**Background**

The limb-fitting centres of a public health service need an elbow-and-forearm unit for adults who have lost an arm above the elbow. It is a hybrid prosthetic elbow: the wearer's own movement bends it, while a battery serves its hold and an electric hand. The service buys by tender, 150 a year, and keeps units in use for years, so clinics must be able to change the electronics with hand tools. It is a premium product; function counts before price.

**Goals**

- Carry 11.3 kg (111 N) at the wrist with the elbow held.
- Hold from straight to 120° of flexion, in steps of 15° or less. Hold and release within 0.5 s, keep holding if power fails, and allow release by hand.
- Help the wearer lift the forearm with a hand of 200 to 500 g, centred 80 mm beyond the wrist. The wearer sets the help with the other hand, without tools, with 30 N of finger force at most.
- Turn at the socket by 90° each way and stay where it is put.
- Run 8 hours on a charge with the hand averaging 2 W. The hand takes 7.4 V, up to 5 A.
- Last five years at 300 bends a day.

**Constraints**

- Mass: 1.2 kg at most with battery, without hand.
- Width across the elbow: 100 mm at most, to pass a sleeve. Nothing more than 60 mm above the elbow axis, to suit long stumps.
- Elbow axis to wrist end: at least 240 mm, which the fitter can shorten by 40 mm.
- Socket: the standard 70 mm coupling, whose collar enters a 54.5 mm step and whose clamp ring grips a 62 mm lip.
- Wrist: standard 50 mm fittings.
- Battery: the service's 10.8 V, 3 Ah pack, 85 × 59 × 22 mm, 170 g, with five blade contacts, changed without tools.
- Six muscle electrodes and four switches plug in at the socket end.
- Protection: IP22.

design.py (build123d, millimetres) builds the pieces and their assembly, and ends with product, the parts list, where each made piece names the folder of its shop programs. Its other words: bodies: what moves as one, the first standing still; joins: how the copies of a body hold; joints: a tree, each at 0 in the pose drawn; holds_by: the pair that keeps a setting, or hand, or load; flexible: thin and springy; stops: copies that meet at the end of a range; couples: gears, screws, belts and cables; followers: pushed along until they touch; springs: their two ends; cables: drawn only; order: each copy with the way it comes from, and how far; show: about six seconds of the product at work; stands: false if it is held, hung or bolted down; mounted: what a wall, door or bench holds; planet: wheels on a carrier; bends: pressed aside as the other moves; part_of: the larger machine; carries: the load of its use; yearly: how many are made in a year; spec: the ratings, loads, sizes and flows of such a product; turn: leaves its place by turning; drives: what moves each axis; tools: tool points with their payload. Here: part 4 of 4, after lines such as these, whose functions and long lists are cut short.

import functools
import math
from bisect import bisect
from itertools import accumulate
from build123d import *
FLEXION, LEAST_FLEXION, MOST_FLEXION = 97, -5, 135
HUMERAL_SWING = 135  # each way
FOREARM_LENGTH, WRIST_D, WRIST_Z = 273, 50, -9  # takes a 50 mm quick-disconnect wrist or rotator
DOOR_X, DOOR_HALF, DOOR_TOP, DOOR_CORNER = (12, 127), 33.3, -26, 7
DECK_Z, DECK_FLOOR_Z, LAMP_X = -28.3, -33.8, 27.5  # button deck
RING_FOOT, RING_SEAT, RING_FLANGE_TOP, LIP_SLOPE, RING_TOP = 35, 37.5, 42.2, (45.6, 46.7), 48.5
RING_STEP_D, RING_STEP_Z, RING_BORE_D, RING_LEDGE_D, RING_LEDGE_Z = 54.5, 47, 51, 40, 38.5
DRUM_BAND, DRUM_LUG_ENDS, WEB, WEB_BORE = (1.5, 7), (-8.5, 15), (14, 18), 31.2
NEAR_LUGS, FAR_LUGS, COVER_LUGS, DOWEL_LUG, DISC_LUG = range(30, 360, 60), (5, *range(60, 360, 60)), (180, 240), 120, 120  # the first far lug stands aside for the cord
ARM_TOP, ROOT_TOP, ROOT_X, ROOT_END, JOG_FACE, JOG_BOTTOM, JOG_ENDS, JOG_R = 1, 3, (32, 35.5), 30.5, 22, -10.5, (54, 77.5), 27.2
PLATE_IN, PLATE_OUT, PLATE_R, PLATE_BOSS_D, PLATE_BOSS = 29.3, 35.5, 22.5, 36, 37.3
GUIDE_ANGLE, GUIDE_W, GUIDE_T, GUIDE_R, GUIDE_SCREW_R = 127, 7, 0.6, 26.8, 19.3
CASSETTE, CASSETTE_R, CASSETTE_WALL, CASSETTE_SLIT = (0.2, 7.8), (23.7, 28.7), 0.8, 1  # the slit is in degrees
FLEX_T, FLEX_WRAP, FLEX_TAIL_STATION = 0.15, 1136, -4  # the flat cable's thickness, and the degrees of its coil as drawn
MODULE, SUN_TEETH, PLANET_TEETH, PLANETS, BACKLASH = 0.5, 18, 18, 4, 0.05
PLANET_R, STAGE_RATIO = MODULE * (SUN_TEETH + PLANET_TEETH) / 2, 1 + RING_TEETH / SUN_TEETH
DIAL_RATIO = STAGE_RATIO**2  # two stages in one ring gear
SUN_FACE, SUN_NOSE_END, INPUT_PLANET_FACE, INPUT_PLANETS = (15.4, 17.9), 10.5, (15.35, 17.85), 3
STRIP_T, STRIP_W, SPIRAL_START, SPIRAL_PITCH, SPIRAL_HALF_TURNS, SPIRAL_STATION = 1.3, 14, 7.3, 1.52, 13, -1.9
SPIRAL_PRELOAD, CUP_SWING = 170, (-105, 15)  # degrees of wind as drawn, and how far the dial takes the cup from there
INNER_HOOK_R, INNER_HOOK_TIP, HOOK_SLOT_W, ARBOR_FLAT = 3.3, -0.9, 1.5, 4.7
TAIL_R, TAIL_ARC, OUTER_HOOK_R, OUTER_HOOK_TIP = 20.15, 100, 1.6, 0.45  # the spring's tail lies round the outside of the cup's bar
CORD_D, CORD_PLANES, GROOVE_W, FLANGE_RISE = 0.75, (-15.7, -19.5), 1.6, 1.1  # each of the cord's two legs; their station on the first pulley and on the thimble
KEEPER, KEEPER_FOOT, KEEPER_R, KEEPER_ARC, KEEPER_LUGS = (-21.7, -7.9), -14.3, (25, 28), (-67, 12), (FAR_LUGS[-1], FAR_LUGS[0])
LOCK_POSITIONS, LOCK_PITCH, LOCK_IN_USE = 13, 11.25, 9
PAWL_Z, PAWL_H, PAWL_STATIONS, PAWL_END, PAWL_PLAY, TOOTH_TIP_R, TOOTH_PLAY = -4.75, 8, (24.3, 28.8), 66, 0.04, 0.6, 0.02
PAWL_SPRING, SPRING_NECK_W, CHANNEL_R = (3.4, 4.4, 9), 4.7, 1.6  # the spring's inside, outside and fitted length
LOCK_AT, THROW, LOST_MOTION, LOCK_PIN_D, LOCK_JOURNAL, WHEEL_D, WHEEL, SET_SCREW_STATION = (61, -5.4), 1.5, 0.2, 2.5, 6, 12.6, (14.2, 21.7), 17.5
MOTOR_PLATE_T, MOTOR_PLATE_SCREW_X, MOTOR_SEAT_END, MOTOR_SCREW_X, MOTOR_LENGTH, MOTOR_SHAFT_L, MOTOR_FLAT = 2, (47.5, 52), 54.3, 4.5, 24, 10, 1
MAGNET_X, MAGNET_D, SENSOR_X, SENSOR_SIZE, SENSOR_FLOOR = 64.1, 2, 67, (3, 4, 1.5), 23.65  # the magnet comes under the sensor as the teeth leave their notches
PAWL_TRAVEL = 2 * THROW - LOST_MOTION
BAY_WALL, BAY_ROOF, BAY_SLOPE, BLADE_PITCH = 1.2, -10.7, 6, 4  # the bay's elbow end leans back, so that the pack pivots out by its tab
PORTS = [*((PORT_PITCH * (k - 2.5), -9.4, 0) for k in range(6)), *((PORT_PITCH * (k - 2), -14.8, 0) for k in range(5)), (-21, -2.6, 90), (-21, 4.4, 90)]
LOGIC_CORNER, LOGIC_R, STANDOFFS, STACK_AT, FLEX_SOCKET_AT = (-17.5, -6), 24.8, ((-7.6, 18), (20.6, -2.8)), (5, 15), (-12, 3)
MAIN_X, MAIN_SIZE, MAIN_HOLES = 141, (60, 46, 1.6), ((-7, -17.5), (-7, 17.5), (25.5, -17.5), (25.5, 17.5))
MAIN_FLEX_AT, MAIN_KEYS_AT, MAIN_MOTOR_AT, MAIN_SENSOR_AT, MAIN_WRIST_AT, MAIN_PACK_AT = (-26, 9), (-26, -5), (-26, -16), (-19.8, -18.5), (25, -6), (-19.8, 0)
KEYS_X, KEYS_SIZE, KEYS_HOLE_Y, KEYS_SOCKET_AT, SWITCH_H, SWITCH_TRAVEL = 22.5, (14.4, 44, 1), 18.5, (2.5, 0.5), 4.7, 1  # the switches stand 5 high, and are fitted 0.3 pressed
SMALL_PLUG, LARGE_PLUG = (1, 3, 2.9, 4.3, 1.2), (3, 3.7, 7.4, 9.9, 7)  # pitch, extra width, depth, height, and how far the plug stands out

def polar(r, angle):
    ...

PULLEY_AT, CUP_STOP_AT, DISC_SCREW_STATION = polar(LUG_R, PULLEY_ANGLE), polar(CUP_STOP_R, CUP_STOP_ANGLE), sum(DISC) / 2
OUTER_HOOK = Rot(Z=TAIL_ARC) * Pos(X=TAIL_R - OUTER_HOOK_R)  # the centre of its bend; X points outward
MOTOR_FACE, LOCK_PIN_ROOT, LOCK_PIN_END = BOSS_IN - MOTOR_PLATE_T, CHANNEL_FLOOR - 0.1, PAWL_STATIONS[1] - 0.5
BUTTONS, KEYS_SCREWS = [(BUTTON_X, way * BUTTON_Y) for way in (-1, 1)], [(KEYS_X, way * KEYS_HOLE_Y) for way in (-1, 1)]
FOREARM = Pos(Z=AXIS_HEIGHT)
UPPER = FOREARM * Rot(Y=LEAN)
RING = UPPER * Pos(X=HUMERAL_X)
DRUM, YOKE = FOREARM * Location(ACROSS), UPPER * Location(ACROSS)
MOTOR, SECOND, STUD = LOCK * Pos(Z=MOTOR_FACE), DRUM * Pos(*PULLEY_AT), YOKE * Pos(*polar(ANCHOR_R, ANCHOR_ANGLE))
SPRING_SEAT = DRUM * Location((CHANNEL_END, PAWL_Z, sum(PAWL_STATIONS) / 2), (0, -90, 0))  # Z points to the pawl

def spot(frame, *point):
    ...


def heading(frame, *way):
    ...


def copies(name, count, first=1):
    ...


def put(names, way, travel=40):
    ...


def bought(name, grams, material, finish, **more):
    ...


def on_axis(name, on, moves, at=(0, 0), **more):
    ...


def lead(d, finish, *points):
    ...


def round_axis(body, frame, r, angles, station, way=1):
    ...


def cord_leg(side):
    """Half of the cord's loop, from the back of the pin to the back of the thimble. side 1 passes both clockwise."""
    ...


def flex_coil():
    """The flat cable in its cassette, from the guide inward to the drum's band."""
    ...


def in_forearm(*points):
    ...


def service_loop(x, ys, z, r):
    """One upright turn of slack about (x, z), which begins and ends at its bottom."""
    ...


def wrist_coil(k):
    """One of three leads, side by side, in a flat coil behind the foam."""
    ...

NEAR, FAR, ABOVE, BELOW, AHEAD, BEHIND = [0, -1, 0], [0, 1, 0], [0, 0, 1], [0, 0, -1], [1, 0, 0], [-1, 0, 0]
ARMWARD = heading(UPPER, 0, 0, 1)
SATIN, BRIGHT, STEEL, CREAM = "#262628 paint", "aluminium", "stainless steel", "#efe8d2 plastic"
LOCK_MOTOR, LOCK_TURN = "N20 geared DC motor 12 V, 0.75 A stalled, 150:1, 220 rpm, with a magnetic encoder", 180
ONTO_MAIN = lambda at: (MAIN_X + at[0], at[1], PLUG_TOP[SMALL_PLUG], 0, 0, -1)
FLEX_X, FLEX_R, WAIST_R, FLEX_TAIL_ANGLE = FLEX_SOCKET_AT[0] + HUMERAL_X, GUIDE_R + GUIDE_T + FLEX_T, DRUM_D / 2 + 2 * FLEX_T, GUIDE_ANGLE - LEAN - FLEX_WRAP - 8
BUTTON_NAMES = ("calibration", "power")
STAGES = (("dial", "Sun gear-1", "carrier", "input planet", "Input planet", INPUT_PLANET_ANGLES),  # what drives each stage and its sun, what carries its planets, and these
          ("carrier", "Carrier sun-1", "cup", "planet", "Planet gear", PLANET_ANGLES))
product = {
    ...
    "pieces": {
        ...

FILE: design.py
        "Output plug": bought("Micro-Fit 3.0 plug, 2 x 3 ways, 7 A", 1.2, "PA6", "black plastic"),
        "Wrist plug": bought("keyed wrist and hand plug, 2 x 3 ways, 7 A", 1.5, "PA6", "black plastic"),
        "Flex socket": bought("flat cable socket, 8 ways at 0.5 mm", 0.1, "PA6", CREAM),
        "Stack socket": bought("board-to-board socket, 2 x 10 ways at 1.27 mm", 0.3, "PA6", "black plastic"),
        "Stack plug": bought("board-to-board plug, 2 x 10 ways at 1.27 mm", 0.3, "PA6", "black plastic"),
        "Header": bought("card header, 2 x 10 ways at 1.27 mm", 0.5, "PA6", "#2b2b30 plastic"),
        "Header contacts": bought("card header, 2 x 10 ways at 1.27 mm", 0.2, "brass", "brass"),
        **{name: bought("long-travel tactile switch 6 x 6 x 5, 1.3 mm travel, 20 mA", 0.15, "PA6", "black plastic") for name in ("Switch", "Switch plunger")},
        "Light pipe": bought("light pipe 2 mm", 0.1, "PC", "clear"),
    },
    "bodies": {
        "socket": ["Friction band-1"],
        "upper arm": ["Top ring-1", "Near side plate-1", "Far side plate-1", *copies("Ring screw", 8), "Lock sector-1", *copies("Sector screw", 4), *copies("Sector dowel", 2),
                      "Near bearing outer-1", "Far bearing outer-1", "Shaft bearing inner-2", "Anchor link-1", "Anchor lever-1", "Lever screw-1", "Washer-1", "Shaft screw-1",
                      "Flex guide-1", "Guide screw-1", "Flex cassette-1", "Near housing-1", "Far housing-1", *copies("Housing screw", 6), "Input board-1", *copies("Input socket", len(PORTS)),
                      "Flex socket-1", *copies("Standoff", 2), "Stack socket-1", "Stack plug-1", "Logic board-1", *copies("Header", 2), *copies("Header contacts", 2),
                      *copies("Input board screw", 3), *copies("Logic board screw", 2)],
        "forearm": ["Drum-1", "Bush-1", "Drum dowel-1", "Pulley pin-1", "Near arm plate-1", "Far arm plate-1", *copies("Arm screw", 12), "Stop pin-1", *copies("Buffer", 2),
                    "Near bearing inner-1", "Far bearing inner-1", *copies("Shaft bearing outer", 2), *copies("Cable bracket", 2), *copies("Bracket screw", 4),
                    "Ring gear-1", *copies("Gear screw", 6), "Brake ring-1", *copies("Brake screw", 3), "Spring disc-1", "Set screw-1", "Arbor bearing outer-1", "Pawl spring-1",
                    "Cord keeper-1", *copies("Keeper screw", 2), "Pawl sensor-1", "Sensor clip-1", "Clip screw-1", "Pawl cover-1", *copies("Pawl cover screw", 2), "Motor plate-1", "Lock motor-1", *copies("Motor screw", 2), *copies("Motor plate screw", 2),
                    "Joint cover-1", *copies("Cover screw", 2), "Forearm shell-1", *copies("Shell insert", 4), *copies("Bay insert", 3), *copies("Shell screw", 4),
                    "Underside panel-1", *copies("Panel screw", 3), *copies("Panel insert", 6), *copies("Board screw", 6), "Main board-1", "Battery socket-1", "Flex socket-2",
                    *(f"{name} {half}-1" for name in ("Motor", "Sensor", "Output") for half in ("socket", "plug")), *copies("Button socket", 2), *copies("Button plug", 2),
                    "Button board-1", *copies("Switch", 2), "Light pipe-1", "Battery-1", "Battery door-1", "Foam insert-1", "Wrist plug-1"],
        "dial": ["Dial-1", "Dial hub-1", "Dial shaft-1", "Dial screw-1", "Dial cap-1", "Shaft bearing inner-1", "Wrap spring-1", "Brake cam-1", "Sun gear-1"],
        "carrier": ["Carrier-1", "Carrier sun-1"],
        "cup": ["Spring cup-1", *copies("Planet pin", PLANETS), "Spiral spring-1"],  # only the spring's tail turns with the cup
        **{f"{body} {k}": [f"{piece}-{k}"] for *_, body, piece, angles in STAGES for k, _ in enumerate(angles, 1)},
        "first pulley": ["First pulley-1", "E-clip-1", "Arbor bearing inner-1", "Cord pin-1"],
        "second pulley": ["Second pulley-1", "Needle bearing-1"],
        "thimble": ["Thimble-1"],
        "lock crank": ["Lock crank-1", "Motor shaft-1", "Set screw-2"],
        "pawl": ["Pawl-1", "Magnet-1"],
        **{f"{name} {part}": [f"{piece}-{k}"] for k, name in enumerate(BUTTON_NAMES, 1) for part, piece in (("button", "Button"), ("switch", "Switch plunger"))},
    },
    "joins": [  # all screws into metal take a medium threadlocker
        *[[a, b, "press"] for a, b in (
            ("Bush-1", "Brake ring-1"), ("Drum dowel-1", "Drum-1"), ("Pulley pin-1", "Drum-1"), ("Stop pin-1", "Ring gear-1"), ("Buffer-1", "Far arm plate-1"), ("Buffer-2", "Far arm plate-1"),
            ("Near bearing outer-1", "Near side plate-1"), ("Far bearing outer-1", "Far side plate-1"), ("Near bearing inner-1", "Near arm plate-1"), ("Far bearing inner-1", "Far arm plate-1"),
            ("Shaft bearing outer-1", "Near arm plate-1"), ("Shaft bearing outer-2", "Far arm plate-1"), ("Arbor bearing outer-1", "Spring disc-1"),
            ("Arbor bearing inner-1", "First pulley-1"), ("Cord pin-1", "First pulley-1"), ("Needle bearing-1", "Second pulley-1"),
            ("Motor plug-1", "Motor socket-1"), ("Sensor plug-1", "Sensor socket-1"), ("Output plug-1", "Output socket-1"), ("Button plug-1", "Button socket-1"), ("Button plug-2", "Button socket-2"),
            ("Header contacts-1", "Header-1"), ("Header contacts-2", "Header-2"), ("Foam insert-1", "Forearm shell-1"), ("Wrist plug-1", "Foam insert-1"))],
        # The inserts are knurled, drawn at the knurl's root, and pressed in hot
        *[[name, host, "press"] for names, host in ((copies("Sector dowel", 2), "Near side plate-1"), (copies("Planet pin", PLANETS), "Spring cup-1"),
                                                    (copies("Shell insert", 4) + copies("Bay insert", 3), "Forearm shell-1"), (copies("Panel insert", 6), "Underside panel-1")) for name in names],
        *[[name, host, "solder"] for names, host in (([*copies("Input socket", len(PORTS)), "Flex socket-1", *copies("Standoff", 2), "Stack socket-1"], "Input board-1"),
                                                     (["Stack plug-1", *copies("Header", 2)], "Logic board-1"), (["Button socket-2", *copies("Switch", 2)], "Button board-1"),
                                                     (["Battery socket-1", "Flex socket-2", "Motor socket-1", "Sensor socket-1", "Output socket-1", "Button socket-1"], "Main board-1")) for name in names],
        ["Dial cap-1", "Dial-1", "glue"],
        ["Flex cassette-1", "Flex guide-1", "glue"],
        ["Magnet-1", "Pawl-1", "glue"],
        ["Light pipe-1", "Underside panel-1", "glue"],
        ["Battery door-1", "Underside panel-1", "snap"],
    ],
    "joints": [
        {"name": "humeral rotation", "type": "hinge", "on": "socket", "moves": "upper arm", "at": spot(RING, 0, 0, RING_TOP), "axis": ARMWARD, "range": [-HUMERAL_SWING, HUMERAL_SWING],
         "holds_by": ["Friction band-1", "Top ring-1"]},
        on_axis("elbow", "upper arm", "forearm", range=[LEAST_FLEXION - FLEXION, MOST_FLEXION - FLEXION], after={"lock motor": LOCK_TURN}, holds_by=["Pawl-1", "Lock sector-1"]),
        on_axis("dial", "forearm", "dial", range=[end * DIAL_RATIO for end in CUP_SWING], holds_by=["Wrap spring-1", "Brake ring-1"]),
        on_axis("carrier", "forearm", "carrier"),
        on_axis("cup", "forearm", "cup"),
        *[on_axis(f"{body} {k}", carrier, f"{body} {k}", polar(PLANET_R, a)) for _, _, carrier, body, _, angles in STAGES for k, a in enumerate(angles, 1)],
        on_axis("first pulley", "forearm", "first pulley"),
        on_axis("second pulley", "forearm", "second pulley", PULLEY_AT),  # an idler, which the cord turns as it runs
        {"name": "thimble", "type": "hinge", "on": "upper arm", "moves": "thimble", "at": spot(STUD, 0, 0, 0), "axis": NEAR},  # the cord turns it likewise
        on_axis("lock motor", "forearm", "lock crank", LOCK_AT, range=[0, LOCK_TURN]),
        {"name": "pawl", "type": "slide", "on": "forearm", "moves": "pawl", "at": spot(SPRING_SEAT, 0, 0, PAWL_SPRING[2]), "axis": AHEAD, "range": [0, PAWL_TRAVEL]},
        *[{"name": f"{name} {part}", "type": "slide", "on": "forearm", "moves": f"{name} {part}", "at": spot(FOREARM, *at, DECK_FLOOR_Z), "axis": ABOVE, "range": [0, SWITCH_TRAVEL], **more}
          for name, at in zip(BUTTON_NAMES, BUTTONS) for part, more in (("button", {"holds_by": "hand"}), ("switch", {}))],  # the switch's own dome returns both
    ],
    "stops": [
        *[{"joint": "elbow", "at": end - FLEXION, "between": ["Near arm plate-1", "Lock sector-1"]} for end in (LEAST_FLEXION, MOST_FLEXION)],
        *[{"joint": "dial", "at": end * DIAL_RATIO, "between": ["Spring cup-1", "Stop pin-1"]} for end in CUP_SWING],
        {"joint": "pawl", "at": 0, "between": ["Pawl-1", "Lock sector-1"]},
    ],
    "couples": [
        *[{"follows": carrier, "drive": drive, "ratio": 1 / STAGE_RATIO, "between": [f"{piece}-1", sun], "planet": True} for drive, sun, carrier, _, piece, _ in STAGES],
        *[{"follows": f"{body} {k}", "drive": drive, "ratio": -(1 - 1 / STAGE_RATIO) * SUN_TEETH / PLANET_TEETH, "between": [f"{piece}-{k}", sun], "planet": True}
          for drive, sun, _, body, piece, angles in STAGES for k, _ in enumerate(angles, 1)],
        {"follows": "first pulley", "drive": "elbow", "ratio": 0.64, "cable": True},  # the mean of a ratio that rises from 0 to 1 as the arm bends
    ],
    "bends": [[name, "Far side plate-1"] for name in copies("Buffer", 2)],  # each is squeezed about an eighth before the lug lands
    "followers": [{"joint": "pawl", "between": ["Pawl-1", "Lock crank-1"], "toward": -1},
                  *[{"joint": f"{name} switch", "between": [f"Switch plunger-{k}", f"Button-{k}"], "toward": -1} for k, name in enumerate(BUTTON_NAMES, 1)]],
    "springs": [
        {"copy": "Pawl spring-1", "from": ["forearm", spot(SPRING_SEAT, 0, 0, 0)], "to": ["pawl", spot(SPRING_SEAT, 0, 0, PAWL_SPRING[2])]},
        {"copy": "Spiral spring-1", "from": ["cup", spot(DRUM * OUTER_HOOK, -OUTER_HOOK_TIP, OUTER_HOOK_R, SPIRAL_STATION)], "to": ["first pulley", spot(DRUM, INNER_HOOK_TIP, -INNER_HOOK_R, SPIRAL_STATION)]},
    ],
    "drives": [{"joint": "lock motor", "by": ["Lock motor-1", "Motor shaft-1"], "rated": 0.035, "peak": 0.11, "speed": 1080}],  # at 10.8 V, and the bridge's limit of 0.49 A
    "tools": [{"on": "Forearm shell-1", "at": spot(FOREARM, FOREARM_LENGTH, 0, WRIST_Z), "payload_kg": 11.3}],
    # Rails. Battery: 10.8 V, fused at 6.3 A, by the blade socket to the main board.
    #   7.4 V, 5 A, from the main board's converter through a 6.3 A fuse and a shunt that the controller reads: wrist and hand, by the red and the black lead.
    #     Their four control voltages, 0 to 5 V, go by the four-core lead. The converter is off until the controller turns it on.
    #   10.8 V from the main board's bridge, whose shunt limits it to 0.49 A: lock motor, by two cores of its lead; the other four serve its encoder.
    #   3.3 V from the main board's regulator, always on: controller and radio; buttons and lamp by the six-core button lead.
    #   3.3 V, about 0.04 A, from that rail through a transistor whose gate ramps it up at 1 V a millisecond (11 mA of inrush): the logic board, by the flat cable;
    #     the motor's encoder; the pawl's sensor, which tells that the teeth are home, by its three-core lead; the shunt's amplifier and the battery's thermistor.
    #   5 V, 0.15 A, from a second regulator that limits its own current: the electrodes, by the flat cable. A short there leaves controller and lock alive.
    #   Electrodes and switches of the socket plug into the 13 ports of the input board; the tenth takes a remote power switch.
    #   The power button tells the controller, which shuts off converter, bridge, 5 V and the switched 3.3 V, and sleeps on about 0.1 mA; only taking the battery out cuts everything.
    "cables": [
        # The cord is an endless loop of creep-free polyethylene yarn, wound to length on a jig and pre-stretched, 1.5 kN at break. It has no splice:
        # one bight lies round the first pulley's pin and one round the thimble, and its two legs run side by side in the grooves
        *[lead(CORD_D, "white fabric", *cord_leg(side)) for side in (1, -1)],
        # The flat cable is taped to its guide, folded into the cassette, and coiled there three times round the drum, to which its inner end is taped. A full stroke changes
        # the coil's radius by an eighth. A fold under the input board and a bow before the main board let both boards be plugged in outside.
        lead(FLEX_T, "#c8862a plastic", *(("upper arm", UPPER, (FLEX_X, y, RING_LEDGE_Z - drop), (0, way, 0)) for y, drop, way in
                                          ((FLEX_SOCKET_AT[1] + 1, 1, 1), (10, 1, 1), (10, 3.2, -1), (-10, 3.2, -1), (-10, 5.4, 1), (14, 5.4, 1))),
             ("upper arm", UPPER, (FLEX_X - 3, 26, 32), (0, 1, -0.3)), ("upper arm", UPPER, (FLEX_X - 3.5, 32, 25.5), (0.4, 0, -1)),
             *[("upper arm", YOKE, (*polar(FLEX_R, GUIDE_ANGLE), station), (0, 0, 1)) for station in (-PLATE_IN, DRUM_BAND[0])], *flex_coil(),
             ("forearm", DRUM, (*polar(WAIST_R + FLEX_T, FLEX_TAIL_ANGLE), CASSETTE[0]), (0, 0, -1)),
             *round_axis("forearm", DRUM, WAIST_R, (FLEX_TAIL_ANGLE - 10, 30), FLEX_TAIL_STATION, -1),
             *in_forearm((28, -FLEX_TAIL_STATION, 0, 1, 0.3, -1), (37, MAIN_FLEX_AT[1], -4.6, 1, 0, 0),
                         *((x, MAIN_FLEX_AT[1], z, dx, 0, dz) for x, z, dx, dz in ((45, -4.6, 1, 0), (54, 0.2, 1, 0), (81, 0.2, 1, 0), (85, 5, 0, 1), (85, 13, 0, 1), (92, 20, 1, 0), (99, 13, 0, -1),
                                                                                  (99, -2, 0, -1), (105, -8, 1, 0), (MAIN_X + MAIN_FLEX_AT[0] - 1, BAY_ROOF + MAIN_SIZE[2] + 1, 1, 0))))),
        # The leads of motor and sensor let the panel hang 50 mm open; the button lead lies on the panel, and passes behind the motor
        lead(1.8, "black rubber", *in_forearm((LOCK_AT[0] + 5.9, MOTOR_LENGTH + 1 - MOTOR_FACE, LOCK_AT[1], 1, 0, 0), (76, 7, -5.6, 0, -1, 0), (76, -1, -5.6, 0, -1, 0),
                                              *service_loop(87, (-7, -11), 2.5, 7), (101, -12, 0, 1, 0, 0.5), (109, -14, 2.4, 1, -0.4, 0), ONTO_MAIN(MAIN_MOTOR_AT))),
        lead(1.2, "grey rubber", *in_forearm((SENSOR_X + SENSOR_SIZE[0] / 2 - 0.1, SENSOR_SIZE[2] / 2 - SENSOR_FLOOR, PAWL_Z, 1, 0, 0), (JOG_ENDS[1], SENSOR_SIZE[2] / 2 - SENSOR_FLOOR, PAWL_Z, 1, 0, 0),
                                             *service_loop(86, (-25, -22), 2.5, 7.25), (101, -15.5, -3, 1, -0.1, 0.1), (108, -15.5, -2, 1, 0, 0.2), (113, -19.5, 0, 1, -0.5, 0.2),
                                             (117, -20, 0.6, 1, 0.2, 0), ONTO_MAIN(MAIN_SENSOR_AT))),
        lead(1.8, "grey rubber", *in_forearm((KEYS_X + KEYS_SOCKET_AT[0], KEYS_SOCKET_AT[1], DECK_Z + KEYS_SIZE[2] + sum(SMALL_PLUG[3:]), 0, 0, 1), (26, 1, -15, 0.4, 0.3, 1), (33, 5, -9.5, 1, 0.5, 0),
                                             *((x, y, BAY_ROOF + 1, 1, dy, 0) for x, y, dy in ((43, 8.6, 0.4), (50, 15, 1), (58, 20, 0), (68, 20, 0), (83, 5, -2), (97, -7, 0))),
                                             (103.5, -7, -3.6, 0, 0, 1), (109.3, -6.3, 2.2, 1, 0.2, 0), ONTO_MAIN(MAIN_KEYS_AT))),
        # The wrist's leads are long enough to draw foam and plug out of the tube
        *[lead(d, finish, *in_forearm(*wrist_coil(k))) for k, d, finish in ((-1, 1.5, "red rubber"), (0, 2, "grey rubber"), (1, 1.5, "black rubber"))],
    ],
    # The cord's first bight is pinned in the spring pack. The cord is strung in the open with the spring quite relaxed, and its thimble goes on the stud as the far arm closes;
    # once the anchor lever is fast, the dial's shaft winds the spring, and the stop pin is pressed in behind it. The flat cable is coiled and taped as its cassette goes on,
    # and the leads are plugged in before the panel closes. None of these is a step here
    "order": [
        put("Drum-1", ABOVE), put("Drum dowel-1", NEAR), put("Pulley pin-1", FAR),
        put("Ring gear-1", FAR, 50), put(copies("Gear screw", 6), FAR),
        {"group": "spring pack", "steps": [put("Spring cup-1", FAR), put(copies("Planet pin", PLANETS), NEAR), put("Spiral spring-1", FAR),
                                           {"group": "arbor", "steps": [put("Spring disc-1", FAR), put("Arbor bearing outer-1, Arbor bearing inner-1", FAR), put("First pulley-1", FAR), put("Cord pin-1", FAR)]},
                                           put("@arbor", FAR), put("E-clip-1", BEHIND, 30), put(copies("Planet gear", PLANETS), NEAR)]},
        put("@spring pack", FAR, 50), put("Set screw-1", heading(DRUM, *polar(1, DISC_LUG), 0)),
        {"group": "idler", "steps": [put("Second pulley-1", FAR), put("Needle bearing-1", FAR)]},
        put("@idler", FAR), put("Cord keeper-1", FAR), *[put(f"Keeper screw-{k}", heading(DRUM, *polar(1, a), 0)) for k, a in enumerate(KEEPER_LUGS, 1)],
        put("Carrier sun-1", NEAR), put("Carrier-1", NEAR), put(copies("Input planet", INPUT_PLANETS), NEAR), put("Sun gear-1", NEAR),
        {"group": "brake ring", "steps": [put("Brake ring-1", NEAR), put("Bush-1", NEAR)]},
        put("@brake ring", NEAR), put(copies("Brake screw", 3), NEAR), put("Wrap spring-1", NEAR), put("Brake cam-1", NEAR), put("Dial shaft-1", NEAR),
        {"group": "far arm", "steps": [put("Far arm plate-1", FAR), put("Shaft bearing outer-2, Shaft bearing inner-2", FAR), put("Buffer-1, Buffer-2, Cable bracket-2", FAR),
                                       put(copies("Bracket screw", 2, 3), FAR), put("Anchor link-1", NEAR), put("Thimble-1", NEAR)]},
        put("@far arm", FAR), put(copies("Arm screw", 6, 7), FAR),
        {"group": "far side", "steps": [put("Far side plate-1", FAR), put("Far bearing outer-1, Far bearing inner-1", NEAR), put("Flex guide-1", NEAR), put("Guide screw-1", NEAR)]},
        put("@far side", FAR, 50), put("Anchor lever-1", FAR), put("Lever screw-1, Washer-1", FAR), put("Shaft screw-1", FAR), put("Stop pin-1", NEAR),
        put("Flex cassette-1", NEAR, 50), put("Joint cover-1", NEAR, 70), *[put(f"Cover screw-{k + 1}", heading(DRUM, *polar(1, a), 0)) for k, a in enumerate(COVER_LUGS)],
        {"group": "lock drive", "steps": [put("Motor plate-1", NEAR), put("Lock motor-1, Motor shaft-1", FAR), put(copies("Motor screw", 2), NEAR), put("Lock crank-1", NEAR), put("Set screw-2", ABOVE)]},
        {"group": "pawl", "steps": [put("Pawl-1", NEAR), put("Magnet-1", FAR)]},
        {"group": "near arm", "steps": [put("Near arm plate-1", NEAR), put("Shaft bearing outer-1, Shaft bearing inner-1", NEAR), put("Cable bracket-1", NEAR), put(copies("Bracket screw", 2), NEAR),
                                        put("Pawl sensor-1", FAR), put("Sensor clip-1", FAR), put("Clip screw-1", FAR), put("@lock drive", FAR), put(copies("Motor plate screw", 2), FAR), put("@pawl", NEAR), put("Pawl spring-1", NEAR),
                                        put("Pawl cover-1", NEAR), put(copies("Pawl cover screw", 2), NEAR)]},
        put("@near arm", NEAR, 60), put(copies("Arm screw", 6), NEAR),
        {"group": "near side", "steps": [put("Near side plate-1", NEAR), put("Near bearing outer-1, Near bearing inner-1", FAR), put(copies("Sector dowel", 2), FAR), put("Lock sector-1", FAR),
                                         put(copies("Sector screw", 4), FAR)]},
        put("@near side", NEAR),
        put("Top ring-1", ARMWARD), put(copies("Ring screw", 8), ARMWARD),
        {"group": "input board", "steps": [put("Input board-1", ARMWARD), put([*copies("Input socket", len(PORTS)), *copies("Standoff", 2), "Stack socket-1"], ARMWARD), put("Flex socket-1", BELOW)]},
        put("@input board", ARMWARD), put(copies("Input board screw", 3), ARMWARD),
        {"group": "logic board", "steps": [put("Logic board-1", ARMWARD), put("Header-1, Header contacts-1", ARMWARD), put("Header-2, Header contacts-2", ARMWARD), put("Stack plug-1", BELOW)]},
        put("@logic board", ARMWARD), put(copies("Logic board screw", 2), ARMWARD),
        put("Near housing-1", NEAR, 50), put("Far housing-1", FAR, 50), put(copies("Housing screw", 6), ARMWARD), put("Friction band-1", ARMWARD),
        put("Dial hub-1", NEAR), put("Dial-1", NEAR), put("Dial screw-1", NEAR), put("Dial cap-1", NEAR),
        {"group": "shell", "steps": [put("Forearm shell-1", AHEAD), put(copies("Shell insert", 4) + copies("Bay insert", 3), BELOW, 50)]},
        {"put": ["@shell"], "path": [[7.5, 0, 0], [3.5, 0, 4.8], [120, 0, 0]]}, put(copies("Shell screw", 4), BELOW, 50),
        {"group": "main board", "steps": [put("Main board-1", ABOVE), put("Battery socket-1", BELOW), put("Flex socket-2, Motor socket-1, Sensor socket-1, Output socket-1, Button socket-1", ABOVE)]},
        {"group": "button board", "steps": [put("Button board-1", ABOVE), *[put(f"Switch-{k}, Switch plunger-{k}", BELOW) for k in (1, 2)], put("Button socket-2", ABOVE)]},
        {"group": "panel", "steps": [put("Underside panel-1", BELOW), put([*copies("Panel insert", 6), *copies("Button", 2), "Light pipe-1"], ABOVE), put("@button board", ABOVE), put("@main board", ABOVE),
                                     put(copies("Board screw", 6), ABOVE), put("Motor plug-1, Sensor plug-1, Output plug-1, Button plug-1, Button plug-2", ABOVE)]},
        put("@panel", BELOW, 50), put(copies("Panel screw", 3), BELOW), put("Battery-1", BELOW),
        {"put": ["Battery door-1"], "turn": {"at": spot(FOREARM, DOOR_X[0], 0, -33.5), "axis": FAR, "angle": 13}, "path": [[3, 0, -0.7], [0, 0, -30]]},
        {"group": "foam", "steps": [put("Foam insert-1", AHEAD), put("Wrist plug-1", BEHIND)]},
        put("@foam", AHEAD, 80),
    ],
    "show": [
        {"move": {"lock motor": LOCK_TURN}, "seconds": 0.2},
        {"move": {"elbow": -8 * LOCK_PITCH}, "seconds": 1.2},
        {"move": {"lock motor": 0}, "seconds": 0.2},
        {"move": {"dial": -360}, "seconds": 0.8},
        {"move": {"lock motor": LOCK_TURN}, "seconds": 0.2},
        {"move": {"elbow": 3 * LOCK_PITCH}, "seconds": 1.5},
        {"move": {"lock motor": 0}, "seconds": 0.2},
        {"move": {"humeral rotation": -40}, "seconds": 0.7},
        {"move": {"lock motor": LOCK_TURN}, "seconds": 0.2},
        {"move": {"elbow": 0, "humeral rotation": 0}, "seconds": 0.9},
        {"move": {"lock motor": 0}, "seconds": 0.2},
    ],
    "carries": [{"on": ["Forearm shell-1"], "newtons": 111}],
    "spec": {"grams": 986, "volts": 10.8, "ip": 22, "run_hours": 8, "loads": [{"on": "Forearm shell-1", "newtons": 111, "way": BELOW, "at": spot(FOREARM, FOREARM_LENGTH - 5, 0, WRIST_Z + WRIST_D / 2)}]},
}
